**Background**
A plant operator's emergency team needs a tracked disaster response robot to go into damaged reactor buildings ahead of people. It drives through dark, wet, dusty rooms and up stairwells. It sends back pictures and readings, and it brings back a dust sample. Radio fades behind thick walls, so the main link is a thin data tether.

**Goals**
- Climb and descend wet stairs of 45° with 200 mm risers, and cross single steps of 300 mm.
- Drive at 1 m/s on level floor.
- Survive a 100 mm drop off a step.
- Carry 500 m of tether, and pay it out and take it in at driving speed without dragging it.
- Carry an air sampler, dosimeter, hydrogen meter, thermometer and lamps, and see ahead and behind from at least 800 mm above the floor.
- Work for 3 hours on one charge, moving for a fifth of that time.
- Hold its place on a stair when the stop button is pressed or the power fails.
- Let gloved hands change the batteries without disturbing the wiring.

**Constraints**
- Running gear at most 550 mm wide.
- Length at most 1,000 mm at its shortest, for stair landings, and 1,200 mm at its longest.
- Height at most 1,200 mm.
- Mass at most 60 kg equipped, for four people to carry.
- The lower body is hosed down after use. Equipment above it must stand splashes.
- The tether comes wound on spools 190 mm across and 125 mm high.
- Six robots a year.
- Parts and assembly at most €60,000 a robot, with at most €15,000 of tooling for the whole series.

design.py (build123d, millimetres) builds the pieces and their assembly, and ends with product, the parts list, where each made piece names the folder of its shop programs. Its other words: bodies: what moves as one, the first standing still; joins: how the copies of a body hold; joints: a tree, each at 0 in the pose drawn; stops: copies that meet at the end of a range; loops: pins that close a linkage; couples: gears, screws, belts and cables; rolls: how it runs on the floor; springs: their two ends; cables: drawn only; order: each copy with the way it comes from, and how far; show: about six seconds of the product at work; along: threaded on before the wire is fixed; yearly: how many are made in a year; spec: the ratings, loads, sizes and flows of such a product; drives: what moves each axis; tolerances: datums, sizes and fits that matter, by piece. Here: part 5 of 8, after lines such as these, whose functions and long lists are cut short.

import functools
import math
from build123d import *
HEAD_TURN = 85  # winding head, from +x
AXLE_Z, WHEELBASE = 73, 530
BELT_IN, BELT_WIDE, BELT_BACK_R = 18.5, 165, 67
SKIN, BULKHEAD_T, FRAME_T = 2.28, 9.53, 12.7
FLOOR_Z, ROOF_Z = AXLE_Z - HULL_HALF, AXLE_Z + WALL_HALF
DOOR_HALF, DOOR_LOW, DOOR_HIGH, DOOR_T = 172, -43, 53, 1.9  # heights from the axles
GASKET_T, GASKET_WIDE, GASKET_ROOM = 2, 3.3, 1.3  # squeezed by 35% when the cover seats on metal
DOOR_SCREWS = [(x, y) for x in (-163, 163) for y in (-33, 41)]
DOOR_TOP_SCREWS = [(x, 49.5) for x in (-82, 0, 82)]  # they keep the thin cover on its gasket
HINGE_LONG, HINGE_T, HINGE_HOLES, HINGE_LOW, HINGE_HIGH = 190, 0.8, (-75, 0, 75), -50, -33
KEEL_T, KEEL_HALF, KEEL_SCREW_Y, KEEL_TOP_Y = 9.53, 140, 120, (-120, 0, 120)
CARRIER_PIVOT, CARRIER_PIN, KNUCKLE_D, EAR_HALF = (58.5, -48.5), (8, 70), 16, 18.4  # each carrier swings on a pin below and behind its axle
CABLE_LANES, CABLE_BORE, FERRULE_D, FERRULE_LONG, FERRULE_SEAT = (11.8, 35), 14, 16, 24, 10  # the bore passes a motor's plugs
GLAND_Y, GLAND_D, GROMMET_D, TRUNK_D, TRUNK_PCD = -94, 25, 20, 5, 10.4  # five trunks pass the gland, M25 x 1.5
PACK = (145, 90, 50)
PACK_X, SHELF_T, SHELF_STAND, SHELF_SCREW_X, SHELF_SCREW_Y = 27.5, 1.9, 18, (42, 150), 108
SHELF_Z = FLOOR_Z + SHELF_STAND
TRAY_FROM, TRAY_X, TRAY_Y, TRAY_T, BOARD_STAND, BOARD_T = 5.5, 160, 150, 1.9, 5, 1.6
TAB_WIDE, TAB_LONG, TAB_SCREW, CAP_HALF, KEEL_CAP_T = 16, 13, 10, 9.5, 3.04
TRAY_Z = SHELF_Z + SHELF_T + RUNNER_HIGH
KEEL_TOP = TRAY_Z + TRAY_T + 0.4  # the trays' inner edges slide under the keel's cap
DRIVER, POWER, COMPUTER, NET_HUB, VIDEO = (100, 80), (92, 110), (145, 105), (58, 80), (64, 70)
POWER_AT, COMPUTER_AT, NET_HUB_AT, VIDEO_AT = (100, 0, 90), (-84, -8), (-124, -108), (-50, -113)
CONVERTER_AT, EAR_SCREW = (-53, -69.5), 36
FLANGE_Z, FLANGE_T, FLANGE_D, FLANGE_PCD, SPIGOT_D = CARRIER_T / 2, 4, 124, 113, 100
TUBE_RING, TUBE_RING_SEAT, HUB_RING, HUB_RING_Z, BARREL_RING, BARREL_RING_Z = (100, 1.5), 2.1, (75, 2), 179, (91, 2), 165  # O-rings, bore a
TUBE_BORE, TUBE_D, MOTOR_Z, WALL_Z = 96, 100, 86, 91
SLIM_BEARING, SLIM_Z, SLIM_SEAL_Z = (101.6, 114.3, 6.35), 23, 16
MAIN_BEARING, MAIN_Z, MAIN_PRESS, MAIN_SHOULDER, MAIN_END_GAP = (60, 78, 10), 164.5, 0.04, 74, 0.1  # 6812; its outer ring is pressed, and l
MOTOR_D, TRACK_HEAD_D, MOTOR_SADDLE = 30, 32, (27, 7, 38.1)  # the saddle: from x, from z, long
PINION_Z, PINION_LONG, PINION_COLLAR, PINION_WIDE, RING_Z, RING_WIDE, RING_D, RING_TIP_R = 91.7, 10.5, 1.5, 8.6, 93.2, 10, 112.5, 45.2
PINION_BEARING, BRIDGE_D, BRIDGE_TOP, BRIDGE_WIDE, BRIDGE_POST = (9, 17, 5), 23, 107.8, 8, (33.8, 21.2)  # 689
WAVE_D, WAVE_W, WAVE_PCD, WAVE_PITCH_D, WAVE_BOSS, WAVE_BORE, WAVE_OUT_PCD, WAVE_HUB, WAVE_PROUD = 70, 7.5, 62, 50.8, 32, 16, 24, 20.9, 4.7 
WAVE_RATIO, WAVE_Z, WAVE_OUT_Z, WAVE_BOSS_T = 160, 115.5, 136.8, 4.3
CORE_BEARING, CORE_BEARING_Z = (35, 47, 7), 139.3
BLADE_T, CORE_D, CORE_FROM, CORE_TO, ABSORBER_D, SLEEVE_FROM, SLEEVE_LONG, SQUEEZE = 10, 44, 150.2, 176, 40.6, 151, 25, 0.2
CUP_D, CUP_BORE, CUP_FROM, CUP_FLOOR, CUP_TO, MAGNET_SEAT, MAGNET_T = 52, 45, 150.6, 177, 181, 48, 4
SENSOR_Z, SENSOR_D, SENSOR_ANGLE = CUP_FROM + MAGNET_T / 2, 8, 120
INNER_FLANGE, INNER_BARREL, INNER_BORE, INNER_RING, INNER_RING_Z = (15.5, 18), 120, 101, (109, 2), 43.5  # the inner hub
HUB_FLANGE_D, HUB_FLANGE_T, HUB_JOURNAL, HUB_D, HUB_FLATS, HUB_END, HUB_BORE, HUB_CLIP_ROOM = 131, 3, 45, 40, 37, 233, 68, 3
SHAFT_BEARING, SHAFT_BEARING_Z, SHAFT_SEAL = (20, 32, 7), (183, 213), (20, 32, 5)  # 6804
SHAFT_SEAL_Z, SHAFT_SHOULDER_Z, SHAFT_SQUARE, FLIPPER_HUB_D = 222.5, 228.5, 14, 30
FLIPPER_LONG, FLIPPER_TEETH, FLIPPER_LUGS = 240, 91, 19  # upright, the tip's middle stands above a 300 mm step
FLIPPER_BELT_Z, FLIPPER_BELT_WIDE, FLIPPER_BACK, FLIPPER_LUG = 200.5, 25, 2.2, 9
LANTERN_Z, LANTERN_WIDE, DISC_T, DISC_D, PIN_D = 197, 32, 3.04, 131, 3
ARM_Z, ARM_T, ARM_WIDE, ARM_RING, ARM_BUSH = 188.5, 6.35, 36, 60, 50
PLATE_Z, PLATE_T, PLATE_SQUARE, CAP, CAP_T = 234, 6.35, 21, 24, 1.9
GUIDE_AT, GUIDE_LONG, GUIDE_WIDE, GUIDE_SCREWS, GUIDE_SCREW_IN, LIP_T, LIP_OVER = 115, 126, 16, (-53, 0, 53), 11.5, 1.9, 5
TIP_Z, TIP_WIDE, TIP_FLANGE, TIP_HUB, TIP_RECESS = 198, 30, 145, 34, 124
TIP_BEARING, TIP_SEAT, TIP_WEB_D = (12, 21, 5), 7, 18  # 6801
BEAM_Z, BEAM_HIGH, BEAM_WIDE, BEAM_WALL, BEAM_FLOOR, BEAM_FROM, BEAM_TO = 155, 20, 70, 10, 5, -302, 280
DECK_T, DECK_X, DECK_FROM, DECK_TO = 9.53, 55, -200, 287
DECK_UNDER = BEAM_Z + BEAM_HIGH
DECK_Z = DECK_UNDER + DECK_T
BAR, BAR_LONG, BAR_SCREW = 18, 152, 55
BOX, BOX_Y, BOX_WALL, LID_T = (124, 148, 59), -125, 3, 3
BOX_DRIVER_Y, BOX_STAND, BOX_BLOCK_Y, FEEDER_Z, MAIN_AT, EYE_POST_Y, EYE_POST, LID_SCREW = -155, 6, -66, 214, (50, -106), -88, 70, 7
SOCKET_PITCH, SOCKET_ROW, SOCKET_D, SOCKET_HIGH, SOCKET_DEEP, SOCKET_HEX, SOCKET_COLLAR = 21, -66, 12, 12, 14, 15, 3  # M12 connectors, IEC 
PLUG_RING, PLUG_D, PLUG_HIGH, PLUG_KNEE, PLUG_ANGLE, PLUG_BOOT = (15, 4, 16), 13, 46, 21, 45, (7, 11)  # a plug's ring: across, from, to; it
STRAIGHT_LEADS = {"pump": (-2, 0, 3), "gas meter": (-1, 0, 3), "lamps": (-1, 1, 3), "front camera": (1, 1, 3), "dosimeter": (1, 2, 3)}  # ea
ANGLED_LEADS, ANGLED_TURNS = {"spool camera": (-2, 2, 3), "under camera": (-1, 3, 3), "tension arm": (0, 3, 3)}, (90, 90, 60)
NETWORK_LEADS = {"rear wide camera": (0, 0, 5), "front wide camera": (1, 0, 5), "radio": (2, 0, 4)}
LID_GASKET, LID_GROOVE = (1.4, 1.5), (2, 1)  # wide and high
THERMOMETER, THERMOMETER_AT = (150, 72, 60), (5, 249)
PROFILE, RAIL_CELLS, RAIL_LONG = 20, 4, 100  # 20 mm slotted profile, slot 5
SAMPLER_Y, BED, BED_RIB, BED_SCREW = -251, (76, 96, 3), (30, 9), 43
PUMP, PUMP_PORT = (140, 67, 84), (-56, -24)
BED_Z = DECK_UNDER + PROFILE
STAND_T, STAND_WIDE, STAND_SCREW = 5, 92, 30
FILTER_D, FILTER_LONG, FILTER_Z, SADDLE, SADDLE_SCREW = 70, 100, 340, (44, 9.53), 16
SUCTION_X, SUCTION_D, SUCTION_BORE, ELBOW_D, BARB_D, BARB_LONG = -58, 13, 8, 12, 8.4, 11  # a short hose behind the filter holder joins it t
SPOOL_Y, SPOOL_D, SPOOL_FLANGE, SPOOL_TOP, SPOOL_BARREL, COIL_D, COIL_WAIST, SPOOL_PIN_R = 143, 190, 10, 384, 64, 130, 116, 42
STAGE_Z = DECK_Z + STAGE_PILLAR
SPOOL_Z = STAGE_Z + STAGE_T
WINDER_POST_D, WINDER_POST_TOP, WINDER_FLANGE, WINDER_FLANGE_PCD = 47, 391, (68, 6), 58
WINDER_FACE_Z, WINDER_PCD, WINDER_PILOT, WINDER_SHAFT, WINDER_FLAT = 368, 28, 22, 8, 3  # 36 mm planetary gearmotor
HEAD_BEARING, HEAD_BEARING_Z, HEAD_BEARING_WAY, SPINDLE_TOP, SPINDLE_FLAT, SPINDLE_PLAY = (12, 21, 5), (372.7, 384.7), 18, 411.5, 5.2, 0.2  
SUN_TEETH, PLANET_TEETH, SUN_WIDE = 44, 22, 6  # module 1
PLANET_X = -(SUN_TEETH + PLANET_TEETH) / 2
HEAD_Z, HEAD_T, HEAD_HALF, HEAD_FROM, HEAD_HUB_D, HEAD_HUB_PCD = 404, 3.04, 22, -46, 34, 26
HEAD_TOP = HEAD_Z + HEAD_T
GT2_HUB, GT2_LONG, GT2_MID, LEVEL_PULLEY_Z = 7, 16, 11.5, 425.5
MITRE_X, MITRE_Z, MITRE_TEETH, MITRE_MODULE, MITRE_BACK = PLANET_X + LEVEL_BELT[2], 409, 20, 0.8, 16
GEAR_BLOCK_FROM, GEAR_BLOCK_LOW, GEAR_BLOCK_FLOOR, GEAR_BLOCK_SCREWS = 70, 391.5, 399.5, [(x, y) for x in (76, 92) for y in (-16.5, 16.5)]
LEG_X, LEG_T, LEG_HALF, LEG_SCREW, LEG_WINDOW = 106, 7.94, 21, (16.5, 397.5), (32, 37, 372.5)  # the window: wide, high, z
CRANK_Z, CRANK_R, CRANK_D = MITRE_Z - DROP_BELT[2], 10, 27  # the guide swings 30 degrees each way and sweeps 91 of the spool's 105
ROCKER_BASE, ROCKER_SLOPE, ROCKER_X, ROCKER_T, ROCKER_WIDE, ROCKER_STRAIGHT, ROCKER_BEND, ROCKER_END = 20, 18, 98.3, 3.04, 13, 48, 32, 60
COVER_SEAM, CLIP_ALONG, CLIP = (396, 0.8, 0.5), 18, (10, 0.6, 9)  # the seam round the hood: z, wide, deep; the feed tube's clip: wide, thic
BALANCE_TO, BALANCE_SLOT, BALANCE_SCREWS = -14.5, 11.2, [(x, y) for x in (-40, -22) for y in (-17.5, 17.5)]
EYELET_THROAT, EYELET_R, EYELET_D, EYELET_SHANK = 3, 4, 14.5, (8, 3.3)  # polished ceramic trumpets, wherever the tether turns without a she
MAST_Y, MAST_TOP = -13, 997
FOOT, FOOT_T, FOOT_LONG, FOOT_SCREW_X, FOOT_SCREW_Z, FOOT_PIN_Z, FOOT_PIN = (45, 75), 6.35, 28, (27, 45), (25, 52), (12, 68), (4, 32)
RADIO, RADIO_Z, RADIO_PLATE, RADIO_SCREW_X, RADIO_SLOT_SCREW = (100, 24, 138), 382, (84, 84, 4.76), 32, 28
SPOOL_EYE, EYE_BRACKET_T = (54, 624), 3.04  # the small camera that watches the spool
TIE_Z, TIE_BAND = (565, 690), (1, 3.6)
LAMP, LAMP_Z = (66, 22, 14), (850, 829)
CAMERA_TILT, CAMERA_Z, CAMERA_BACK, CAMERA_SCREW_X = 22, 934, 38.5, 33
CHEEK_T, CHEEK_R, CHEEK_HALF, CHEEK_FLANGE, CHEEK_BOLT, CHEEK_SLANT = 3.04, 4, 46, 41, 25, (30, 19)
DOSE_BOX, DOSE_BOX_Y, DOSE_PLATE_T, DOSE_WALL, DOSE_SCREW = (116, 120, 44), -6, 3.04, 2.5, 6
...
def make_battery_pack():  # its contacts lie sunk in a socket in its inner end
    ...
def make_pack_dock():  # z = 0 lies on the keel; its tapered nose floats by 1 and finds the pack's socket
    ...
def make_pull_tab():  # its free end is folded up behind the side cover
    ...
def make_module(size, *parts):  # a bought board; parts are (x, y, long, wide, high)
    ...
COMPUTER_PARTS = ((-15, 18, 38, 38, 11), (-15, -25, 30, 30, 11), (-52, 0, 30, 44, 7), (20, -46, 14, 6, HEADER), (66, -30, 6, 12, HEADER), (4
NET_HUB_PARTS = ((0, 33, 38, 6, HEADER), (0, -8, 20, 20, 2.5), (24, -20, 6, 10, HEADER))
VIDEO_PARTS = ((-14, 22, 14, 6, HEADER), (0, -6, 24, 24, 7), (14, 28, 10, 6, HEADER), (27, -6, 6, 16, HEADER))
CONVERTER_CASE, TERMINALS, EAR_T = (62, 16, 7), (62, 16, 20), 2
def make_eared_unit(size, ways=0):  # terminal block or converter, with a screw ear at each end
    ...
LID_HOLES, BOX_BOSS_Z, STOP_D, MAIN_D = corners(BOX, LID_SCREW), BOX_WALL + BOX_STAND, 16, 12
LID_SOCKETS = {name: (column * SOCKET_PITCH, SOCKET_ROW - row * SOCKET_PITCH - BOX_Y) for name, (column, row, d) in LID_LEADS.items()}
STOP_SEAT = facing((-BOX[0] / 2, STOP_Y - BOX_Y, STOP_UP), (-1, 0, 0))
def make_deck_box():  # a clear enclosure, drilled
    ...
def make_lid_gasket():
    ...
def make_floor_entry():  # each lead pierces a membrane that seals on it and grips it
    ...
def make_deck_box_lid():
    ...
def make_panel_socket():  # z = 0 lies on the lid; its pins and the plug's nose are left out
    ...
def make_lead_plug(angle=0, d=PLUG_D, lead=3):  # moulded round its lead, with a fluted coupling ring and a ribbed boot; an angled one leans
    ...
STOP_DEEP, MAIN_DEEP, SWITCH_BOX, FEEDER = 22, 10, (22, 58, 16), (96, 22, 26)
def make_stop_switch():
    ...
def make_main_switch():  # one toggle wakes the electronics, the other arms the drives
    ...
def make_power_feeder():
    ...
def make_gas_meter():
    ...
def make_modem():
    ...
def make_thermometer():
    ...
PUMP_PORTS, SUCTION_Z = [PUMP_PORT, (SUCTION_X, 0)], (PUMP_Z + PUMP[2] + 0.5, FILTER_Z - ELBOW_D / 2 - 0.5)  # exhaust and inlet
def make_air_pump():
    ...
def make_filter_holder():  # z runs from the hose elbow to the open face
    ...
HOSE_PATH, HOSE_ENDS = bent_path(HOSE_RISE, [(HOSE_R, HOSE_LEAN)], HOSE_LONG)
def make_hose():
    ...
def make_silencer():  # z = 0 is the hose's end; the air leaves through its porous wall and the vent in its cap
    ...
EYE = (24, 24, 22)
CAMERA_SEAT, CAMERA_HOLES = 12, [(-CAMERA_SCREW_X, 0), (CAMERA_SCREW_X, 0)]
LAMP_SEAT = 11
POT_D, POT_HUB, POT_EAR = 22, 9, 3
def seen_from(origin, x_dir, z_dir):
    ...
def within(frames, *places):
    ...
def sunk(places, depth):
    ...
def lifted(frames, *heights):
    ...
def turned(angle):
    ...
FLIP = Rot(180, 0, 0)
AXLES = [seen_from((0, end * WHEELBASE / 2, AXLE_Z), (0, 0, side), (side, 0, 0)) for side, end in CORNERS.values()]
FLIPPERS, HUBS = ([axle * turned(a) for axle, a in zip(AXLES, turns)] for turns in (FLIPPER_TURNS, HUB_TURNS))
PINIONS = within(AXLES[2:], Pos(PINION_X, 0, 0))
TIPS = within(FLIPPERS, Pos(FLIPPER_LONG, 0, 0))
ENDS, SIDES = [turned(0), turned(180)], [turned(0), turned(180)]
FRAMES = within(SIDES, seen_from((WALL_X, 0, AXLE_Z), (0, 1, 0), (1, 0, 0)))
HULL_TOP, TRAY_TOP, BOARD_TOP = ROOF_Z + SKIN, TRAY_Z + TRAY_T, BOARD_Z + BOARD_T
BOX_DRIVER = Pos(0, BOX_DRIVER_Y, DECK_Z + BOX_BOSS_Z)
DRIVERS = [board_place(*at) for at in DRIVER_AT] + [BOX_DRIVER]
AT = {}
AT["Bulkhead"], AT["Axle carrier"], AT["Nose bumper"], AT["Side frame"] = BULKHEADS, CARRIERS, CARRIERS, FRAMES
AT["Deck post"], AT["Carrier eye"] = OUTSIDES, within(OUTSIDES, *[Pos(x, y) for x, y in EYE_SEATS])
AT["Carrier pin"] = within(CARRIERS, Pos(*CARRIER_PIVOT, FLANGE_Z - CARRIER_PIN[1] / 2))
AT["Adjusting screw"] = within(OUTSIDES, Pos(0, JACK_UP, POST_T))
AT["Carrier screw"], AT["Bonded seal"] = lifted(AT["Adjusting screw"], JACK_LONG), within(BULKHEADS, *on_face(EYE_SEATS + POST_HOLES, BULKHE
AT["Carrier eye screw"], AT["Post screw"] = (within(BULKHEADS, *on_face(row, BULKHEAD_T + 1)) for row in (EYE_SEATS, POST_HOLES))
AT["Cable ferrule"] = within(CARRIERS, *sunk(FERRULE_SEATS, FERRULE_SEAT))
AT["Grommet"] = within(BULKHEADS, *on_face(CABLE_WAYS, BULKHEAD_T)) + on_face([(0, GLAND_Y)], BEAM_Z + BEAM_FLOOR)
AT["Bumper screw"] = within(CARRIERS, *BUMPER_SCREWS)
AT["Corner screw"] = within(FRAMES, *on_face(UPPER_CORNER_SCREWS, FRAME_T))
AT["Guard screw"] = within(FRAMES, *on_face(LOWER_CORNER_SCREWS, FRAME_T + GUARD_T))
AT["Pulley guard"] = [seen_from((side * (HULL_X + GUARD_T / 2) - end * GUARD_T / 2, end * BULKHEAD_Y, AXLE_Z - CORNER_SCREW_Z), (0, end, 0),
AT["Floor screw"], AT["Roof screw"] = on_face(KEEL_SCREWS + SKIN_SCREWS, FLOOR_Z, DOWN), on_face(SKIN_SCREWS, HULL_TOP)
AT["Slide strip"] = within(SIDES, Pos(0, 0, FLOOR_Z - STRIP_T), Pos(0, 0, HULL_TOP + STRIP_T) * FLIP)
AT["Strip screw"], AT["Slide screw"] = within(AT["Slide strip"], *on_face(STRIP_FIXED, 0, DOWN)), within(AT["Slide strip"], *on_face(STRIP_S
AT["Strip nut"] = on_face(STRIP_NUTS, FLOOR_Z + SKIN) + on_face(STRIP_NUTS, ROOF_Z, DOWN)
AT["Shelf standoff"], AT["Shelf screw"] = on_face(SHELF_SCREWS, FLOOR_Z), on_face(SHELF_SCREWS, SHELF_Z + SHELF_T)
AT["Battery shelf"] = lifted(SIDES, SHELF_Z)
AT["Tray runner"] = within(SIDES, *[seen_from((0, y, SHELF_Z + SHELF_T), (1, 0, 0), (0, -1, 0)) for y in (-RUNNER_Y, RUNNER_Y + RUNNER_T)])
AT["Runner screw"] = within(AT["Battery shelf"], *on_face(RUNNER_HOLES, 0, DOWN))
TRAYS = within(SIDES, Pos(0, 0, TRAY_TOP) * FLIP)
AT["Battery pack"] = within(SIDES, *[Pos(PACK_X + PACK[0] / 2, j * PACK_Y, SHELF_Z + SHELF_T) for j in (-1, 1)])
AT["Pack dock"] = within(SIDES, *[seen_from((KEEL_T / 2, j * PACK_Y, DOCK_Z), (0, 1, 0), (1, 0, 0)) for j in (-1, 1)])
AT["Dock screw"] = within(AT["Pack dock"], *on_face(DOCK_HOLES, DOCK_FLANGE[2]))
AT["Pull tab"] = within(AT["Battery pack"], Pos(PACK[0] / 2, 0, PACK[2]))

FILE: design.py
AT["Tray pad"] = within(SIDES, Pos(PACK_X + PACK[0] / 2, 0, TRAY_Z - TOP_PAD[2]))
AT["Tray screw"], AT["Keel cap screw"] = within(TRAYS, *TAB_HOLES), on_face(KEEL_TOP_SCREWS, KEEL_TOP + KEEL_CAP_T)
AT["Board standoff"] = on_face(BOARD_SCREWS + CONVERTER_SCREWS, TRAY_Z)
AT["Driver board"] = DRIVERS
AT["Board screw"] = on_face(BOARD_SCREWS, BOARD_TOP)
AT["Box board screw"] = within([BOX_DRIVER], *on_face(board_holes(DRIVER), BOARD_T))
CONVERTER, TERMINAL_BLOCK = board_place(*CONVERTER_AT), Pos(0, BOX_BLOCK_Y, DECK_Z + BOX_BOSS_Z)
AT["Ear screw"] = within([CONVERTER, TERMINAL_BLOCK], *on_face([(-EAR_SCREW, 0), (EAR_SCREW, 0)], EAR_T))
AT["Side cover"], AT["Cover gasket"] = lifted(FRAMES, DOOR_SEAT), lifted(FRAMES, DOOR_SEAT - GASKET_ROOM)
AT["Cover pad"] = within(FRAMES, Pos(0, SHELF_Z + SHELF_T + PACK[2] / 2 + 4 - AXLE_Z, DOOR_SEAT - PACK_PAD[2]))
AT["Cover hinge"] = AT["Cover tab"] = lifted(FRAMES, FRAME_T)
AT["Cover screw"], AT["Cover top screw"] = (within(FRAMES, *on_face(row, FRAME_T)) for row in (DOOR_SCREWS, DOOR_TOP_SCREWS))
AT["Hinge screw"], AT["Hinge rivet"] = (within(FRAMES, *on_face(row, FRAME_T + HINGE_T)) for row in (HINGE_SCREWS, HINGE_RIVETS))

# Axle units
for name in ("Axle tube", "Reducer housing", "Flipper motor", "Flipper motor shaft", "Circular spline", "Wave generator"):
    AT[name] = AXLES
for name in ("Flexspline", "Absorber core", "Flipper shaft"):
    AT[name] = FLIPPERS

AT["Idler pulley"], AT["Drive pulley"], AT["Inner hub"], AT["Pulley hub"], AT["Internal gear"], AT["Flipper hub"] = AXLES[:2], AXLES[2:], AXLES, HUBS, AXLES[2:], FLIPPERS
AT["Tube O-ring"], AT["Hub O-ring"] = lifted(AXLES, FLANGE_Z - 0.4 * TUBE_RING[1]), lifted(HUBS, (HUB_RING_Z + RING_END) / 2)
AT["Drum O-ring"], AT["Drum screw"] = lifted(AXLES, (INNER_RING_Z + INNER_RING_END) / 2), within(AXLES, *DRUM_SCREWS)
AT["Tube screw"] = within(AXLES, *on_face(FLANGE_HOLES, FLANGE_Z + FLANGE_T))
AT["Housing screw"] = within(AXLES, *on_face(HOUSING_HOLES, MOTOR_Z, DOWN))
AT["Flipper motor screw"], AT["Track motor screw"] = within(AXLES, *on_face(FLIPPER_MOTOR_HOLES, WALL_Z)), within(AXLES[2:], *on_face(TRACK_MOTOR_HOLES, WALL_Z))
AT["Track motor"], AT["Track motor shaft"], AT["Track pinion"] = PINIONS, PINIONS, lifted(PINIONS, PINION_Z)
AT["Motor saddle"] = lifted(AXLES[2:], MOTOR_SADDLE[1])
AT["Pinion bridge"], AT["Bridge screw"] = AXLES[2:], within(AXLES[2:], *on_face(BRIDGE_HOLES, MOTOR_Z, DOWN))
AT["Key"] = within(AXLES, key_place(WAVE_SEAT)) + within(PINIONS, key_place(PINION_SEAT))
AT["End washer"] = lifted(AXLES, WAVE_SEAT[1])
AT["End screw"] = lifted(AT["End washer"], 1)
AT["Spline screw"] = within(AXLES, *on_face(WAVE_HOLES, WAVE_Z - WAVE_W, DOWN))
AT["Output ring"] = lifted(FLIPPERS, WAVE_OUT_Z - WAVE_BOSS_T - OUTPUT_RING_T)
AT["Output screw"] = within(AT["Output ring"], *on_face(WAVE_OUT_HOLES, 0, DOWN))
AT["Absorber sleeve"] = within(lifted(FLIPPERS, SLEEVE_FROM), *SIDES)
AT["Angle magnet"], AT["Angle sensor"] = lifted(FLIPPERS, CUP_FROM), within(AXLES, SENSOR_PLACE * Pos(0, 0, -7.5))
AT["Ring pin"] = within(AXLES[2:], *sunk(RING_PINS, RING_PIN_LONG + 1))
AT["Pulley seal"], AT["Shaft seal"] = lifted(AXLES, SLIM_SEAL_Z), within(HUBS, facing((0, 0, SHAFT_SEAL_Z + SHAFT_SEAL[2]), DOWN))  # both with their open side to the water
AT["Main circlip"], AT["Shaft circlip"], AT["Lantern circlip"] = lifted(AXLES, MAIN_CLIP_Z), lifted(FLIPPERS, SHAFT_CLIP_Z), lifted(HUBS, HUB_CLIP_Z)
AT["Hub screw"], AT["Barrel screw"] = (within(HUBS, *on_face(holes, HUB_FACE)) for holes in (HUB_HOLES, BARREL_HOLES))
AT["Hub barrel"], AT["Barrel O-ring"] = HUBS, lifted(HUBS, (BARREL_RING_Z + BARREL_RING_END) / 2)
AT["Main belt"] = AT["Main belt cord"] = AT["Main belt facing"] = [seen_from((side * BELT_IN, -side * WHEELBASE / 2, AXLE_Z), (0, side, 0), (side, 0, 0)) for side in (1, -1)]
for name, places in (("Core bearing", lifted(AXLES, CORE_BEARING_Z)), ("Slim bearing", lifted(AXLES, SLIM_Z)), ("Main bearing", lifted(AXLES, MAIN_Z)), ("Shaft bearing", lifted(AXLES, *SHAFT_BEARING_Z)),
                     ("Pinion bearing", lifted(PINIONS, BRIDGE_Z)), ("Tip bearing", lifted(TIPS, *TIP_BEARING_Z)), ("Head bearing", on_face([(0, SPOOL_Y)], HEAD_BEARING_Z[0]) + on_face([(0, SPOOL_Y)], HEAD_BEARING_Z[1])),
                     ("Pivot bearing", lifted([ARM, ARM * FLIP], ROOT_WIDE / 2 - PIVOT_BEARING[2]))):
    AT[name + " inner"] = AT[name + " outer"] = places

# Flippers
AT["Inner arm"], AT["Arm bush"], AT["Flipper spacer"] = lifted(FLIPPERS, ARM_Z), lifted(FLIPPERS, ARM_Z + 0.2), lifted(FLIPPERS, ARM_Z + ARM_T)
AT["Flipper plate"], AT["Flipper belt"], AT["Shaft cap"] = lifted(FLIPPERS, PLATE_Z), lifted(FLIPPERS, FLIPPER_BELT_Z), lifted(FLIPPERS, PLATE_Z + PLATE_T)
AT["Lantern disc"] = lifted(HUBS, LANTERN_Z, LANTERN_Z + LANTERN_WIDE - DISC_T)
AT["Lantern cage"] = lifted(HUBS, LANTERN_Z)
AT["Belt guide"] = within(lifted(FLIPPERS, GUIDE_Z), *GUIDES)
AT["Flipper belt cord"] = AT["Flipper belt facing"] = AT["Flipper belt"]
AT["Guide lip"] = sunk(AT["Belt guide"], LIP_T)
AT["Lip screw"] = within(AT["Guide lip"], *on_face(LIP_HOLES, 0, DOWN))
AT["Guide screw"] = within(FLIPPERS, *on_face(PLATE_GUIDE_HOLES, PLATE_Z + PLATE_T))
AT["Arm screw"], AT["Plate screw"] = within(FLIPPERS, *on_face(SPACER_HOLES, ARM_Z, DOWN)), within(FLIPPERS, *on_face(SPACER_HOLES, PLATE_Z + PLATE_T))
AT["Tip axle"], AT["Tip sleeve"] = lifted(TIPS, ARM_Z + ARM_T), lifted(TIPS, PLATE_Z - TIP_SLEEVE_LONG)
AT["Axle screw"] = within(TIPS, facing((0, 0, ARM_Z), DOWN), facing((0, 0, PLATE_Z + PLATE_T)))
AT["Cap screw"] = lifted(AT["Shaft cap"], CAP_T)
AT["Front tip wheel"], AT["Rear tip wheel"], AT["Tip weight"] = lifted(TIPS[:2], TIP_Z), lifted(TIPS[2:], TIP_Z), lifted(TIPS[:2], TIP_Z)
AT["Weight screw"] = within(AT["Front tip wheel"], *on_face(WEIGHT_HOLES, WEIGHT_FLOOR))

# Deck and sampler
LID, SAMPLER = Pos(0, BOX_Y, DECK_Z + BOX[2]), Pos(0, SAMPLER_Y, 0)
EXHAUST = SAMPLER * Pos(*PUMP_PORT, SUCTION_Z[0]) * turned(180)
AT["Beam screw"] = on_face(POST_BOLTS, BEAM_Z + BEAM_FLOOR)
AT["Deck screw"], AT["Box screw"], AT["Unit screw"] = on_face(DECK_SCREWS, DECK_Z), on_face(BOX_SCREWS, DECK_Z + BOX_WALL), on_face(UNIT_SCREWS, DECK_UNDER, DOWN)
AT["Side bar"] = within([Pos(0, BOX_Y, 0) * side for side in SIDES], Pos(DECK_X + BAR / 2, 0, DECK_Z - BAR / 2))
AT["Bar screw"] = within(AT["Side bar"], *BAR_HOLES)
AT["Lid screw"] = within([LID], *on_face(LID_HOLES, LID_T))
LID_TOP, STOP_AT = DECK_Z + BOX[2] + LID_T, Pos(0, BOX_Y, DECK_Z) * STOP_SEAT
SOCKET_AT = {name: LID * Pos(x, y, LID_T) for name, (x, y) in LID_SOCKETS.items()}
AT["Straight plug"], AT["Network plug"] = ([SOCKET_AT[name] for name in leads] for leads in (STRAIGHT_LEADS, NETWORK_LEADS))
AT["Angled plug"] = [SOCKET_AT[name] * turned(a) for name, a in zip(ANGLED_LEADS, ANGLED_TURNS)]
AT["Lead socket"], AT["Network socket"] = [SOCKET_AT[name] for name in STRAIGHT_LEADS | ANGLED_LEADS], AT["Network plug"]
AT["Socket nut"] = within(SOCKET_AT.values(), facing((0, 0, -LID_T), DOWN))
AT["Bed screw"], AT["Pump screw"] = on_face(BED_SCREWS, STAND_Z), within([SAMPLER], *on_face(PUMP_HOLES, BED_Z, DOWN))
AT["Sampler stand"] = within([SAMPLER * side for side in SIDES], seen_from((BED_RIB[0] / 2, 0, STAND_Z), (0, 1, 0), (1, 0, 0)))
AT["Stand screw"] = within(AT["Sampler stand"], *on_face(STAND_HOLES, STAND_T))

# Winder
WINDER = Pos(0, SPOOL_Y, 0)
HEAD = WINDER * turned(HEAD_TURN)
PLANET, UPRIGHT = HEAD * Pos(PLANET_X, 0, 0), HEAD * Pos(MITRE_X, 0, 0)
PLANET_TURN = 180 / PLANET_TEETH + HEAD_TURN * SUN_TEETH / PLANET_TEETH
LEG = HEAD * seen_from((0, 0, 0), (0, 1, 0), (1, 0, 0))  # x across the head, y up, z outward
CROSS, CRANK_AXIS = (LEG * Pos(0, z, 0) * turned(-90) for z in (MITRE_Z, CRANK_Z))
CRANK_AT = LEG * Pos(0, CRANK_Z, CRANK_FACE) * turned(-ROCKER_SLOPE)
ROCKER = LEG * Pos(*ROCKER_PIVOT, ROCKER_X + ROCKER_T) * turned(-ROCKER_SLOPE) * FLIP
FEED_AT = HEAD * FEED
AT["Pillar"] = on_face(STAGE_PILLARS, DECK_Z) + [facing((0, EYE_POST_Y, LID_TOP + EYE_POST), DOWN)]
AT["Stage screw"] = within([WINDER], *on_face(POST_FLANGE_HOLES + STAGE_HOLES, SPOOL_Z))
AT["Sun screw"] = within([WINDER], *on_face(WINDER_HOLES, WINDER_POST_TOP + SUN_WIDE))
AT["Collar screw"] = within([WINDER * Pos(0, 0, SPOOL_TOP)], *COLLAR_SCREWS)
AT["Head screw"] = within([HEAD], *on_face(HEAD_HUB_HOLES + GEAR_BLOCK_SCREWS, HEAD_TOP))
AT["Block screw"] = within([HEAD], *on_face(COVER_BLOCK_HOLES + BALANCE_SCREWS, HEAD_Z, DOWN))
AT["Reducer screw"] = within([PLANET], *on_face(REDUCER_HOLES, HEAD_Z, DOWN))
AT["Leg screw"], AT["Head cover screw"] = within([LEG], *on_face(LEG_HOLES, LEG_X + LEG_T)), within([HEAD], *COVER_SCREWS)
AT["Bush"] = [UPRIGHT * facing((0, 0, GEAR_BLOCK_FLOOR)), UPRIGHT * facing((0, 0, GEAR_BLOCK_LOW), DOWN)] + within([CROSS, CRANK_AXIS], facing((0, 0, LEG_X + LEG_T)), facing((0, 0, LEG_X), DOWN))
UPRIGHT_AT, CROSS_AT = UPRIGHT * turned(90 + 180 / MITRE_TEETH), CROSS * turned(90)  # +x is the side of each shaft's flat
AT["Small pulley"] = [PLANET * Pos(0, 0, LEVEL_PULLEY_Z), CROSS_AT * Pos(0, 0, DROP_PULLEY_X)]
LEVEL_PULLEY, CRANK_PULLEY = UPRIGHT_AT * Pos(0, 0, LEVEL_PULLEY_Z), CRANK_AT * Pos(0, 0, DROP_PULLEY_X - CRANK_FACE)
AT["Mitre gear"] = [UPRIGHT_AT * Pos(0, 0, MITRE_Z), CROSS_AT * Pos(0, 0, MITRE_X)]
AT["Set screw"] = [at * facing((SHAFT_FLAT + 4, 0, z), (1, 0, 0)) for places, z in ((AT["Small pulley"] + [LEVEL_PULLEY, CRANK_PULLEY], PULLEY_SET_SCREW), (AT["Mitre gear"], MITRE_SET_SCREW)) for at in places]
PLANET_AT = PLANET * Pos(0, 0, WINDER_POST_TOP) * turned(PLANET_TURN)
AT["Set screw"] += [PLANET_AT * PLANET_SET_SCREW]

# Mast
MAST = Pos(0, MAST_Y, 0)
MAST_LEFT, MAST_RIGHT, MAST_FRONT, MAST_BACK = (MAST * turned(a) * seen_from((PROFILE / 2, 0, 0), (0, 1, 0), (1, 0, 0)) for a in (0, 180, -90, 90))  # y is the height on each
DOSE = Pos(0, DOSE_BOX_Y, MAST_TOP)
RADIO_AT, BRACKET = MAST_FRONT * Pos(0, RADIO_Z, 0), MAST_LEFT * Pos(0, SPOOL_EYE[1], 0)
AT["Mast foot"] = within([MAST * side for side in SIDES], Pos(PROFILE / 2, 0, DECK_Z))
AT["Foot screw"], AT["Foot bolt"] = within(AT["Mast foot"], *FOOT_SLOT_HOLES), on_face(FOOT_BOLTS, DECK_Z + FOOT_T)
AT["Foot pin"] = [MAST * facing((-FOOT_PIN[1] / 2, 0, DECK_Z + z), (1, 0, 0)) for z in FOOT_PIN_Z]
AT["Radio plate screw"], AT["Radio screw"] = within([RADIO_AT], *on_face(RADIO_SLOT_HOLES, RADIO_PLATE[2])), within([RADIO_AT], *on_face(RADIO_HOLES, 0, DOWN))
AT["Bracket screw"] = within([BRACKET], *on_face(EYE_SLOT_HOLES + [(EYE_REACH, 0)], EYE_BRACKET_T))
AT["Lamp"] = [MAST_FRONT * Pos(0, LAMP_Z[0], 0), MAST_BACK * Pos(0, LAMP_Z[1], 0)]
AT["Lamp screw"] = lifted(AT["Lamp"], LAMP_SEAT)
NUT_SEATS = sunk(AT["Foot screw"], FOOT_T) + sunk(AT["Radio plate screw"], RADIO_PLATE[2]) + sunk(AT["Bracket screw"][:2], EYE_BRACKET_T) + AT["Lamp"]
AT["Slot nut"] = sunk([seen_from(at.position, UP, Plane(at).z_dir) for at in NUT_SEATS], 1.8)
AT["Camera cheek"] = within([MAST_LEFT, MAST_RIGHT], Pos(0, CAMERA_Z, 0))
AT["Wide camera"] = within([MAST * side for side in SIDES], seen_from((0, -CAMERA_BACK, CAMERA_Z), (1, 0, 0), (0, -cos(CAMERA_TILT), -sin(CAMERA_TILT))))
AT["Camera screw"] = within(AT["Wide camera"], *on_face(CAMERA_HOLES, CAMERA_SEAT))
AT["Camera nut"], AT["Cable tie"] = within(AT["Wide camera"], *on_face(CAMERA_HOLES, -CHEEK_T, DOWN)), [Pos(0, 0, z) for z in TIE_Z]
AT["Small camera"] = [seen_from((0, EYE_POST_Y, LID_TOP + EYE_POST + EYE[1] / 2), (1, 0, 0), (0, -1, 0)), seen_from((PROFILE / 2 - EYE[1] / 2, *SPOOL_EYE), (0, -1, 0), DOWN),
                      DOSE * seen_from((*DOSE_EYE_AT, DOSE_PLATE_T + EYE[1] / 2), (0, -1, 0), (-1, 0, 0)), DOSE * facing((*UNDER_EYE_AT, -EYE[2] / 2), DOWN)]
AT["Eye screw"] = [facing((0, EYE_POST_Y, LID_TOP - LID_T), DOWN), DOSE * facing((*DOSE_EYE_AT, 0), DOWN), DOSE * facing((*UNDER_EYE_AT, DOSE_PLATE_T))]
AT["Dosimeter screw"] = within([DOSE * Pos(*DOSIMETER_AT, 0)], *on_face(DOSIMETER_HOLES, 0, DOWN))

# Tension arm
BAR_AT, SWIVEL_AT, TAIL_AT = ARM * turned(BAR_OPEN), BOOM_AT * SWIVEL, ARM * lengthwise(TAIL_BLOCK[1] - TAIL_SEAT, LINE_UP) * turned(90)
AT["Swivel washer"] = lifted([SWIVEL_AT], KNUCKLE[1], KNUCKLE[0] - SWIVEL_WASHER[2])
AT["Boom gusset"] = [seen_from((x, MAST_Y, GUSSET_Z[0]), (0, 1, 0), (1, 0, 0)) for x in (PROFILE / 2, -PROFILE / 2 - GUSSET_T)]
AT["Through bolt"] = within(AT["Boom gusset"][:1], *on_face(GUSSET_HOLES, GUSSET_T)) + within(AT["Camera cheek"][:1], *on_face([(0, -CHEEK_BOLT), (0, CHEEK_BOLT)], CHEEK_T)) + [ARM * Pos(LOWER_BOLTS[1], LOWER_BEAM_UP, TAIL_WIDE / 2)]
AT["Root bolt"] = within([BOOM_AT], *on_face([(x, BOOM_UP) for x in BOOM_BOLTS], ROOT_WIDE / 2)) + [ARM * Pos(LOWER_BOLTS[0], LOWER_BEAM_UP, ROOT_WIDE / 2)]
BOLT_GRIPS = [PROFILE + 2 * GUSSET_T] * 4 + [PROFILE + 2 * CHEEK_T] * 2 + [TAIL_WIDE] + [ROOT_WIDE] * 3
AT["Nut"] = [at * Pos(0, 0, -grip) * FLIP for at, grip in zip(AT["Through bolt"] + AT["Root bolt"], BOLT_GRIPS)]
AT["Sheave"] = within([ARM], Pos(*ROOT_PULLEY), *[Pos(*at) for at in TAIL_PULLEYS]) + [BAR_AT * Pos(*UPPER_PULLEY)]
AT["Root pin"], AT["Tail pin"] = within([ARM], *on_face([ROOT_PULLEY, STOP_PIN], -ROOT_WIDE / 2)), sunk(AT["Sheave"][1:3], TAIL_WIDE / 2)

AT["Guard hoop"] = within([ARM], *[Pos(0, 0, j * HOOP_X) * HOOP for j in (1, -1)])
AT["Hoop tie"] = within([ARM], *TIE_PLACES)
AT["Cable eye"] = [FEED_AT * FEED_ENDS[-1], FEED_AT * FLIP, TAIL_AT * TAIL_ENDS[-1]]
AT["Guide eyelet"] = [ROCKER * ROCKER_EYE * facing((0, 0, -ROCKER_T), DOWN), *lifted(AT["Cable eye"], EYE_MOUTH), ARM * FUNNEL * Pos(0, 0, -EYELET_R)]
AT["E-clip"] = [UPRIGHT * Pos(0, 0, UPRIGHT_CLIP_Z), ARM * Pos(0, 0, PIVOT_CLIP_Z)]
AT["Tapping screw"] = within([DOSE], *on_face(DOSE_HOLES, 0, DOWN)) + within([ARM], *on_face(POT_HOLES, ROOT_WIDE / 2 + POT_EAR))

# Single pieces
for name, at in {
        "Floor": Pos(0, 0, FLOOR_Z), "Roof": Pos(0, 0, ROOF_Z), "Keel": seen_from((-KEEL_T / 2, 0, FLOOR_Z + SKIN), (0, 1, 0), (1, 0, 0)), "Keel cap": Pos(0, 0, KEEL_TOP),
        "Left tray": TRAYS[0], "Right tray": TRAYS[1],
        "Power board": board_place(*POWER_AT), "Computer": board_place(*COMPUTER_AT), "Network hub": board_place(*NET_HUB_AT), "Video server": board_place(*VIDEO_AT), "CAN converter": CONVERTER,
        "Gland": Pos(0, GLAND_Y, HULL_TOP), "Gland nut": facing((0, GLAND_Y, ROOF_Z), DOWN),
        "Deck beam": Pos(0, 0, BEAM_Z), "Deck plate": Pos(0, 0, DECK_UNDER), "Deck box": Pos(0, BOX_Y, DECK_Z), "Deck box lid": LID, "Terminal block": TERMINAL_BLOCK,
        "Power feeder": Pos(0, BOX_Y + BOX_WALL + (FEEDER[1] - BOX[1]) / 2, FEEDER_Z), "Lid gasket": LID * Pos(0, 0, -LID_GROOVE[1]), "Floor entry": Pos(0, GLAND_Y, DECK_Z + BOX_WALL),
        "Stop switch": STOP_AT, "Stop switch nut": STOP_AT * facing((0, 0, -BOX_WALL), DOWN),
        "Main switch": Pos(*MAIN_AT, LID_TOP), "Main switch nut": facing((*MAIN_AT, LID_TOP - LID_T), DOWN),
        "Gas meter": Pos(*UNIT_AT["gas"], DECK_Z), "Modem": Pos(*UNIT_AT["modem"], DECK_Z), "Thermometer": Pos(*THERMOMETER_AT, DECK_Z),
        "Sampler rail": SAMPLER * seen_from((0, RAIL_LONG / 2, DECK_UNDER + PROFILE / 2), (1, 0, 0), (0, -1, 0)), "Sampler bed": SAMPLER * Pos(0, 0, BED_Z), "Air pump": SAMPLER * Pos(0, 0, PUMP_Z),
        "Filter saddle": SAMPLER * Pos(0, 0, SADDLE_Z), "Filter screw": SAMPLER * facing((0, 0, SADDLE_Z), DOWN), "Filter holder": SAMPLER * seen_from((0, 0, FILTER_Z), (0, 1, 0), (1, 0, 0)),
        "Hose": EXHAUST, "Exhaust silencer": EXHAUST * HOSE_ENDS[-1], "Suction hose": SAMPLER * Pos(SUCTION_X, 0, SUCTION_Z[0]),
        "Stage plate": WINDER * Pos(0, 0, STAGE_Z), "Spool pin": WINDER * Pos(*SPOOL_PIN, STAGE_Z), "Winder post": WINDER, "Winder motor": WINDER * Pos(0, 0, WINDER_FACE_Z),
        "Winder motor shaft": HEAD * Pos(0, 0, WINDER_FACE_Z), "Sun gear": WINDER * Pos(0, 0, WINDER_POST_TOP), "Spool": WINDER * Pos(0, 0, SPOOL_Z), "Tether coil": WINDER * Pos(0, 0, SPOOL_Z + SPOOL_FLANGE),
        "Spool collar": WINDER * Pos(0, 0, SPOOL_TOP), "Head hub": HEAD, "Head set screw": HEAD * HEAD_SET_SCREW, "Head plate": HEAD * Pos(0, 0, HEAD_Z), "Gear block": HEAD, "Cover block": HEAD, "Head cover": HEAD, "Feed tube": FEED_AT,
        "Head spindle": HEAD, "Balance weight": HEAD, "Feed clip": HEAD * FEED_CLIP, "Clip screw": HEAD * CLIP_SEAT * Pos(0, 0, 2 * CLIP[1]),
        "Planet gear": PLANET_AT, "Small reducer": PLANET * Pos(0, 0, HEAD_TOP), "Reducer input": PLANET * Pos(0, 0, WINDER_POST_TOP), "Reducer output": PLANET * Pos(0, 0, REDUCER_OUT_Z),
        "Level pulley": LEVEL_PULLEY, "Level belt": AT["Small pulley"][0], "Upright shaft": UPRIGHT_AT, "Leg plate": LEG * Pos(0, 0, LEG_X), "Cross shaft": CROSS_AT * Pos(0, 0, CRANK_FACE),
        "Crank pulley": CRANK_PULLEY, "Drop belt": CROSS * Pos(0, 0, DROP_PULLEY_X), "Guide crank": CRANK_AT, "Crank pin": CRANK_AT * Pos(CRANK_R, 0, -8), "Guide rocker": ROCKER,
        "Rocker spacer": LEG * facing((*ROCKER_PIVOT, LEG_X), DOWN), "Rocker screw": LEG * facing((*ROCKER_PIVOT, LEG_X - 8), DOWN),
        "Mast": MAST * Pos(0, 0, DECK_Z), "Radio plate": RADIO_AT, "Radio": RADIO_AT * Pos(0, 0, RADIO_PLATE[2]), "Camera bracket": BRACKET, "Dosimeter plate": DOSE,
        "Box plug": DOSE * Pos(0, 0, DOSE_PLATE_T) * DOSE_PORTS[0], "Box button": DOSE * Pos(0, 0, DOSE_PLATE_T) * DOSE_PORTS[1], "Dial lamp": DOSE * Pos(*DIAL_LAMP_AT, DOSE_PLATE_T),
        "Mast screw": DOSE * Pos(*DOSE_MAST, DOSE_PLATE_T), "Dosimeter": DOSE * Pos(*DOSIMETER_AT, DOSE_PLATE_T), "Dosimeter box": DOSE * Pos(0, 0, DOSE_PLATE_T),
        "Boom": BOOM_AT * lengthwise(BOOM_START, BOOM_UP), "Swivel block": BOOM_AT, "Swivel nut": SWIVEL_AT * Pos(0, 0, SHOULDER_END), "Swivel screw": SWIVEL_AT * Pos(0, 0, -SHOULDER_END) * FLIP,
        "Wave washer": SWIVEL_AT * Pos(0, 0, -SHOULDER_END), "Root block": ARM, "Tail block": ARM, "Lower beam": ARM * lengthwise(LOWER_BEAM[0], LOWER_BEAM_UP), "Lower tube": ARM * lengthwise(LOWER_TUBE[0], LINE_UP),
        "Tail tube": TAIL_AT, "Pivot shaft": ARM, "Tension lever": ARM, "Upper tube": BAR_AT * lengthwise(UPPER_ROD[0], 0), "Tip fork": BAR_AT,
        "Fork pin": BAR_AT * Pos(*UPPER_PULLEY, -FORK_WIDE / 2), "Potentiometer": ARM * Pos(0, 0, ROOT_WIDE / 2), "Potentiometer rotor": ARM * Pos(0, 0, ROOT_WIDE / 2),
        "Tension spring": seen_from(SPRING_ENDS[0], Plane(SWIVEL_AT).z_dir, SPRING_ENDS[1] - SPRING_ENDS[0]), "Tail star": TAIL_AT * TAIL_ENDS[-1] * Pos(0, 0, EYE_MOUTH - 0.5 - STAR[2])}.items():
    AT[name] = [at]

if __name__ == "__main__":
    assembly = Compound(children=[
        AT["Floor"][0] * make_floor(),  # Floor-1
        AT["Roof"][0] * make_roof(),  # Roof-1
        *[at * make_side_cover() for at in AT["Side cover"]],  # Side cover
        *[at * make_bulkhead() for at in AT["Bulkhead"]],  # Bulkhead
        *[at * make_side_frame() for at in AT["Side frame"]],  # Side frame
        *[at * make_axle_carrier() for at in AT["Axle carrier"]],  # Axle carrier
        *[at * make_carrier_eye() for at in AT["Carrier eye"]],  # Carrier eye
        *[at * make_deck_post() for at in AT["Deck post"]],  # Deck post
        AT["Keel"][0] * make_keel(),  # Keel-1
        AT["Keel cap"][0] * make_keel_cap(),  # Keel cap-1
        *[at * make_tray_runner() for at in AT["Tray runner"]],  # Tray runner
        *[at * make_battery_shelf() for at in AT["Battery shelf"]],  # Battery shelf
        AT["Left tray"][0] * make_left_tray(),  # Left tray-1
        AT["Right tray"][0] * make_right_tray(),  # Right tray-1
        *[at * make_cable_ferrule() for at in AT["Cable ferrule"]],  # Cable ferrule
        *[at * make_slide_strip() for at in AT["Slide strip"]],  # Slide strip
        *[at * make_nose_bumper() for at in AT["Nose bumper"]],  # Nose bumper
        *[at * make_pulley_guard() for at in AT["Pulley guard"]],  # Pulley guard
        *[at * make_cover_gasket() for at in AT["Cover gasket"]],  # Cover gasket
        *[at * make_cover_tab() for at in AT["Cover tab"]],  # Cover tab
        *[at * make_cover_pad() for at in AT["Cover pad"]],  # Cover pad
        *[at * make_tray_pad() for at in AT["Tray pad"]],  # Tray pad
        *[at * make_driver_board() for at in AT["Driver board"]],  # Driver board
        AT["Power board"][0] * make_power_board(),  # Power board-1
        *[at * make_adjusting_screw() for at in AT["Adjusting screw"]],  # Adjusting screw
        *[at * make_ring(6.2, 11, 1) for at in AT["Bonded seal"]],  # Bonded seal
        *[at * make_cap_screw(6, 30) for at in AT["Carrier screw"]],  # Carrier screw
        *[at * make_dowel(*CARRIER_PIN) for at in AT["Carrier pin"]],  # Carrier pin
        *[at * make_cap_screw(6, 14) for at in AT["Carrier eye screw"]],  # Carrier eye screw
        *[at * make_cap_screw(6, 20) for at in AT["Post screw"]],  # Post screw
        *[at * make_countersunk_screw(3, 10) for at in AT["Bumper screw"]],  # Bumper screw
        *[at * make_button_screw(4, 20) for at in AT["Corner screw"]],  # Corner screw
        *[at * make_button_screw(4, 22) for at in AT["Guard screw"]],  # Guard screw
        *[at * make_button_screw(4, 10) for at in AT["Floor screw"]],  # Floor screw
        *[at * make_button_screw(4, 8) for at in AT["Roof screw"]],  # Roof screw
        *[at * make_countersunk_screw(3, 12) for at in AT["Strip screw"]],  # Strip screw
        *[at * make_slide_screw() for at in AT["Slide screw"]],  # Slide screw

        *[at * make_blind_nut() for at in AT["Strip nut"]],  # Strip nut
        *[at * make_cap_screw(3, 8) for at in AT["Shelf screw"]],  # Shelf screw
        *[at * make_button_screw(3, 8) for at in AT["Runner screw"]],  # Runner screw
        *[at * make_button_screw(3, 8) for at in AT["Tray screw"]],  # Tray screw
        *[at * make_button_screw(3, 8) for at in AT["Keel cap screw"]],  # Keel cap screw
        *[at * make_cap_screw(3, 6) for at in AT["Board screw"]],  # Board screw
        *[at * make_cap_screw(3, 6) for at in AT["Box board screw"]],  # Box board screw
        *[at * make_button_screw(3, 6) for at in AT["Ear screw"]],  # Ear screw
        *[at * make_button_screw(4, 8) for at in AT["Cover screw"]],  # Cover screw
        *[at * make_button_screw(3, 8) for at in AT["Cover top screw"]],  # Cover top screw
        *[at * make_button_screw(3, 6) for at in AT["Hinge screw"]],  # Hinge screw
        *[at * make_blind_standoff() for at in AT["Shelf standoff"]],  # Shelf standoff
        *[at * make_ring(3, CLINCH_D, BOARD_STAND) for at in AT["Board standoff"]],  # Board standoff
        *[at * make_piano_hinge() for at in AT["Cover hinge"]],  # Cover hinge
        *[at * make_rivet(HINGE_T + DOOR_T) for at in AT["Hinge rivet"]],  # Hinge rivet
        *[at * make_battery_pack() for at in AT["Battery pack"]],  # Battery pack
        *[at * make_pack_dock() for at in AT["Pack dock"]],  # Pack dock
        *[at * make_button_screw(3, 10) for at in AT["Dock screw"]],  # Dock screw
        *[at * make_pull_tab() for at in AT["Pull tab"]],  # Pull tab
        AT["Computer"][0] * make_module(COMPUTER, *COMPUTER_PARTS),  # Computer-1
        AT["Network hub"][0] * make_module(NET_HUB, *NET_HUB_PARTS),  # Network hub-1
        AT["Video server"][0] * make_module(VIDEO, *VIDEO_PARTS),  # Video server-1
        AT["CAN converter"][0] * make_eared_unit(CONVERTER_CASE),  # CAN converter-1
        AT["Terminal block"][0] * make_eared_unit(TERMINALS, 12),  # Terminal block-1
        *[at * make_grommet(GROMMET_D, FERRULE_D - 2 * SQUEEZE, 6.5) for at in AT["Grommet"]],  # Grommet
        AT["Gland"][0] * make_gland(),  # Gland-1
        AT["Gland nut"][0] * make_nut(GLAND_D, 30, 3.5),  # Gland nut-1
        *[at * make_axle_tube() for at in AT["Axle tube"]],  # Axle tube
        *[at * make_reducer_housing() for at in AT["Reducer housing"]],  # Reducer housing
        *[at * make_pulley_hub() for at in AT["Pulley hub"]],  # Pulley hub
        *[at * make_hub_barrel() for at in AT["Hub barrel"]],  # Hub barrel
        *[at * make_inner_hub() for at in AT["Inner hub"]],  # Inner hub
        *[at * make_idler_pulley() for at in AT["Idler pulley"]],  # Idler pulley
        *[at * make_drive_pulley() for at in AT["Drive pulley"]],  # Drive pulley
        *[at * make_output_ring() for at in AT["Output ring"]],  # Output ring
        *[at * make_absorber_core() for at in AT["Absorber core"]],  # Absorber core
        *[at * make_flipper_shaft() for at in AT["Flipper shaft"]],  # Flipper shaft
        *[at * make_flipper_hub() for at in AT["Flipper hub"]],  # Flipper hub
        *[at * make_track_pinion() for at in AT["Track pinion"]],  # Track pinion
        *[at * make_pinion_bridge() for at in AT["Pinion bridge"]],  # Pinion bridge
        *[at * make_motor_saddle() for at in AT["Motor saddle"]],  # Motor saddle
        *[at * make_internal_gear() for at in AT["Internal gear"]],  # Internal gear
        *[at * make_absorber_sleeve() for at in AT["Absorber sleeve"]],  # Absorber sleeve
        *[at * make_main_belt() for at in AT["Main belt"]],  # Main belt
        *[at * make_belt_cord(MAIN_LOOP, BELT_WIDE) for at in AT["Main belt cord"]],  # Main belt cord
        *[at * make_belt_facing(MAIN_LOOP, MAIN_TEETH, BELT_WIDE) for at in AT["Main belt facing"]],  # Main belt facing
        *[at * make_gearmotor(FLIPPER_STACK) for at in AT["Flipper motor"]],  # Flipper motor
        *[at * make_gearmotor_shaft(WAVE_SEAT) for at in AT["Flipper motor shaft"]],  # Flipper motor shaft
        *[at * make_gearmotor(TRACK_STACK) for at in AT["Track motor"]],  # Track motor
        *[at * make_gearmotor_shaft(PINION_SEAT, PINION_BEARING[2]) for at in AT["Track motor shaft"]],  # Track motor shaft
        *[at * make_circular_spline() for at in AT["Circular spline"]],  # Circular spline
        *[at * make_flexspline() for at in AT["Flexspline"]],  # Flexspline
        *[at * make_wave_generator() for at in AT["Wave generator"]],  # Wave generator
        *[at * make_key() for at in AT["Key"]],  # Key
        *[at * make_ring(3.2, 12, 1) for at in AT["End washer"]],  # End washer
        *[at * make_ring(MAGNET_SEAT + 0.1, CUP_D, MAGNET_T) for at in AT["Angle magnet"]],  # Angle magnet
        *[at * make_dowel(SENSOR_D, 7.5) for at in AT["Angle sensor"]],  # Angle sensor
        *[at * make_lip_seal(SLIM_BEARING) for at in AT["Pulley seal"]],  # Pulley seal
        *[at * make_lip_seal(SHAFT_SEAL) for at in AT["Shaft seal"]],  # Shaft seal
        *[at * make_o_ring(TUBE_RING) for at in AT["Tube O-ring"]],  # Tube O-ring
        *[at * make_o_ring(HUB_RING) for at in AT["Hub O-ring"]],  # Hub O-ring
        *[at * make_o_ring(BARREL_RING) for at in AT["Barrel O-ring"]],  # Barrel O-ring
        *[at * make_o_ring(INNER_RING) for at in AT["Drum O-ring"]],  # Drum O-ring
        *[at * make_circlip(57, 2, 7.4, 5.8) for at in AT["Main circlip"]],  # Main circlip
        *[at * make_circlip(37.5, 1.75, 6, 4.4) for at in AT["Lantern circlip"]],  # Lantern circlip
        *[at * make_circlip(19, 1.2, 4, 2.6) for at in AT["Shaft circlip"]],  # Shaft circlip
        *[at * make_inner_ring(CORE_BEARING) for at in AT["Core bearing inner"]],  # Core bearing inner
        *[at * make_outer_ring(CORE_BEARING) for at in AT["Core bearing outer"]],  # Core bearing outer
        *[at * make_inner_ring(SLIM_BEARING) for at in AT["Slim bearing inner"]],  # Slim bearing inner
        *[at * make_outer_ring(SLIM_BEARING) for at in AT["Slim bearing outer"]],  # Slim bearing outer
        *[at * make_inner_ring(MAIN_BEARING) for at in AT["Main bearing inner"]],  # Main bearing inner
        *[at * make_outer_ring(MAIN_BEARING) for at in AT["Main bearing outer"]],  # Main bearing outer
        *[at * make_inner_ring(SHAFT_BEARING) for at in AT["Shaft bearing inner"]],  # Shaft bearing inner
        *[at * make_outer_ring(SHAFT_BEARING) for at in AT["Shaft bearing outer"]],  # Shaft bearing outer
        *[at * make_inner_ring(PINION_BEARING) for at in AT["Pinion bearing inner"]],  # Pinion bearing inner
        *[at * make_outer_ring(PINION_BEARING) for at in AT["Pinion bearing outer"]],  # Pinion bearing outer
        *[at * make_countersunk_screw(4, 12) for at in AT["Tube screw"]],  # Tube screw
        *[at * make_countersunk_screw(3, 6) for at in AT["Drum screw"]],  # Drum screw
        *[at * make_cap_screw(4, 12) for at in AT["Bridge screw"]],  # Bridge screw
        *[at * make_cap_screw(4, 12) for at in AT["Housing screw"]],  # Housing screw
        *[at * make_button_screw(3, 10) for at in AT["Flipper motor screw"]],  # Flipper motor screw
        *[at * make_button_screw(3, 10) for at in AT["Track motor screw"]],  # Track motor screw
        *[at * make_button_screw(3, 6) for at in AT["End screw"]],  # End screw
        *[at * make_cap_screw(3, 12) for at in AT["Spline screw"]],  # Spline screw
        *[at * make_cap_screw(5, 14) for at in AT["Output screw"]],  # Output screw
        *[at * make_countersunk_screw(4, 16) for at in AT["Hub screw"]],  # Hub screw
        *[at * make_countersunk_screw(4, 10) for at in AT["Barrel screw"]],  # Barrel screw
        *[at * make_dowel(3, 10) for at in AT["Ring pin"]],  # Ring pin
        *[at * make_flipper_plate() for at in AT["Flipper plate"]],  # Flipper plate
        *[at * make_inner_arm() for at in AT["Inner arm"]],  # Inner arm
        *[at * make_lantern_disc() for at in AT["Lantern disc"]],  # Lantern disc
        *[at * make_flipper_spacer() for at in AT["Flipper spacer"]],  # Flipper spacer
        *[at * make_shaft_cap() for at in AT["Shaft cap"]],  # Shaft cap
        *[at * make_tip_axle() for at in AT["Tip axle"]],  # Tip axle
        *[at * make_tip_sleeve() for at in AT["Tip sleeve"]],  # Tip sleeve
        *[at * make_front_tip_wheel() for at in AT["Front tip wheel"]],  # Front tip wheel
        *[at * make_rear_tip_wheel() for at in AT["Rear tip wheel"]],  # Rear tip wheel
        *[at * make_belt_guide() for at in AT["Belt guide"]],  # Belt guide
        *[at * make_guide_lip() for at in AT["Guide lip"]],  # Guide lip
        *[at * make_tip_weight() for at in AT["Tip weight"]],  # Tip weight
        *[at * make_flipper_belt() for at in AT["Flipper belt"]],  # Flipper belt
        *[at * make_belt_cord(FLIPPER_LOOP, FLIPPER_BELT_WIDE) for at in AT["Flipper belt cord"]],  # Flipper belt cord
        *[at * make_belt_facing(FLIPPER_LOOP, FLIPPER_TEETH, FLIPPER_BELT_WIDE) for at in AT["Flipper belt facing"]],  # Flipper belt facing
        *[at * make_ring(HUB_JOURNAL, ARM_BUSH, 6) for at in AT["Arm bush"]],  # Arm bush
        *[at * make_inner_ring(TIP_BEARING) for at in AT["Tip bearing inner"]],  # Tip bearing inner
        *[at * make_outer_ring(TIP_BEARING) for at in AT["Tip bearing outer"]],  # Tip bearing outer
        *[at * make_lantern_cage() for at in AT["Lantern cage"]],  # Lantern cage
        *[at * make_button_screw(3, 16) for at in AT["Guide screw"]],  # Guide screw
        *[at * make_button_screw(3, 10) for at in AT["Lip screw"]],  # Lip screw
        *[at * make_countersunk_screw(4, 12) for at in AT["Arm screw"]],  # Arm screw
        *[at * make_countersunk_screw(4, 16) for at in AT["Plate screw"]],  # Plate screw
        *[at * make_button_screw(5, 12) for at in AT["Axle screw"]],  # Axle screw
        *[at * make_button_screw(5, 12) for at in AT["Cap screw"]],  # Cap screw
        *[at * make_button_screw(4, 20) for at in AT["Weight screw"]],  # Weight screw
        AT["Deck beam"][0] * make_deck_beam(),  # Deck beam-1
        *[at * make_side_bar() for at in AT["Side bar"]],  # Side bar
        AT["Sampler rail"][0] * make_sampler_rail(),  # Sampler rail-1
        AT["Deck plate"][0] * make_deck_plate(),  # Deck plate-1
        AT["Sampler bed"][0] * make_sampler_bed(),  # Sampler bed-1
        AT["Filter saddle"][0] * make_filter_saddle(),  # Filter saddle-1
        *[at * make_sampler_stand() for at in AT["Sampler stand"]],  # Sampler stand
        AT["Deck box"][0] * make_deck_box(),  # Deck box-1
        AT["Deck box lid"][0] * make_deck_box_lid(),  # Deck box lid-1
        AT["Lid gasket"][0] * make_lid_gasket(),  # Lid gasket-1
        *[at * make_panel_socket() for at in AT["Lead socket"]],  # Lead socket
        *[at * make_panel_socket() for at in AT["Network socket"]],  # Network socket
        *[at * make_nut(SOCKET_D, SOCKET_HEX, 3) for at in AT["Socket nut"]],  # Socket nut
        *[at * make_lead_plug() for at in AT["Straight plug"]],  # Straight plug
        *[at * make_lead_plug(PLUG_ANGLE) for at in AT["Angled plug"]],  # Angled plug
        *[at * make_lead_plug(0, PLUG_D + 1, 5) for at in AT["Network plug"]],  # Network plug
        AT["Floor entry"][0] * make_floor_entry(),  # Floor entry-1
        AT["Power feeder"][0] * make_power_feeder(),  # Power feeder-1
        AT["Stop switch"][0] * make_stop_switch(),  # Stop switch-1
        AT["Stop switch nut"][0] * make_nut(STOP_D, 19, 3),  # Stop switch nut-1
        AT["Main switch"][0] * make_main_switch(),  # Main switch-1
        AT["Main switch nut"][0] * make_nut(MAIN_D, 15, 2),  # Main switch nut-1
        AT["Gas meter"][0] * make_gas_meter(),  # Gas meter-1
        AT["Modem"][0] * make_modem(),  # Modem-1
        AT["Thermometer"][0] * make_thermometer(),  # Thermometer-1
        AT["Air pump"][0] * make_air_pump(),  # Air pump-1
        AT["Filter holder"][0] * make_filter_holder(),  # Filter holder-1
        AT["Hose"][0] * make_hose(),  # Hose-1
        AT["Exhaust silencer"][0] * make_silencer(),  # Exhaust silencer-1
        AT["Suction hose"][0] * make_ring(SUCTION_BORE, SUCTION_D, SUCTION_Z[1] - SUCTION_Z[0]),  # Suction hose-1
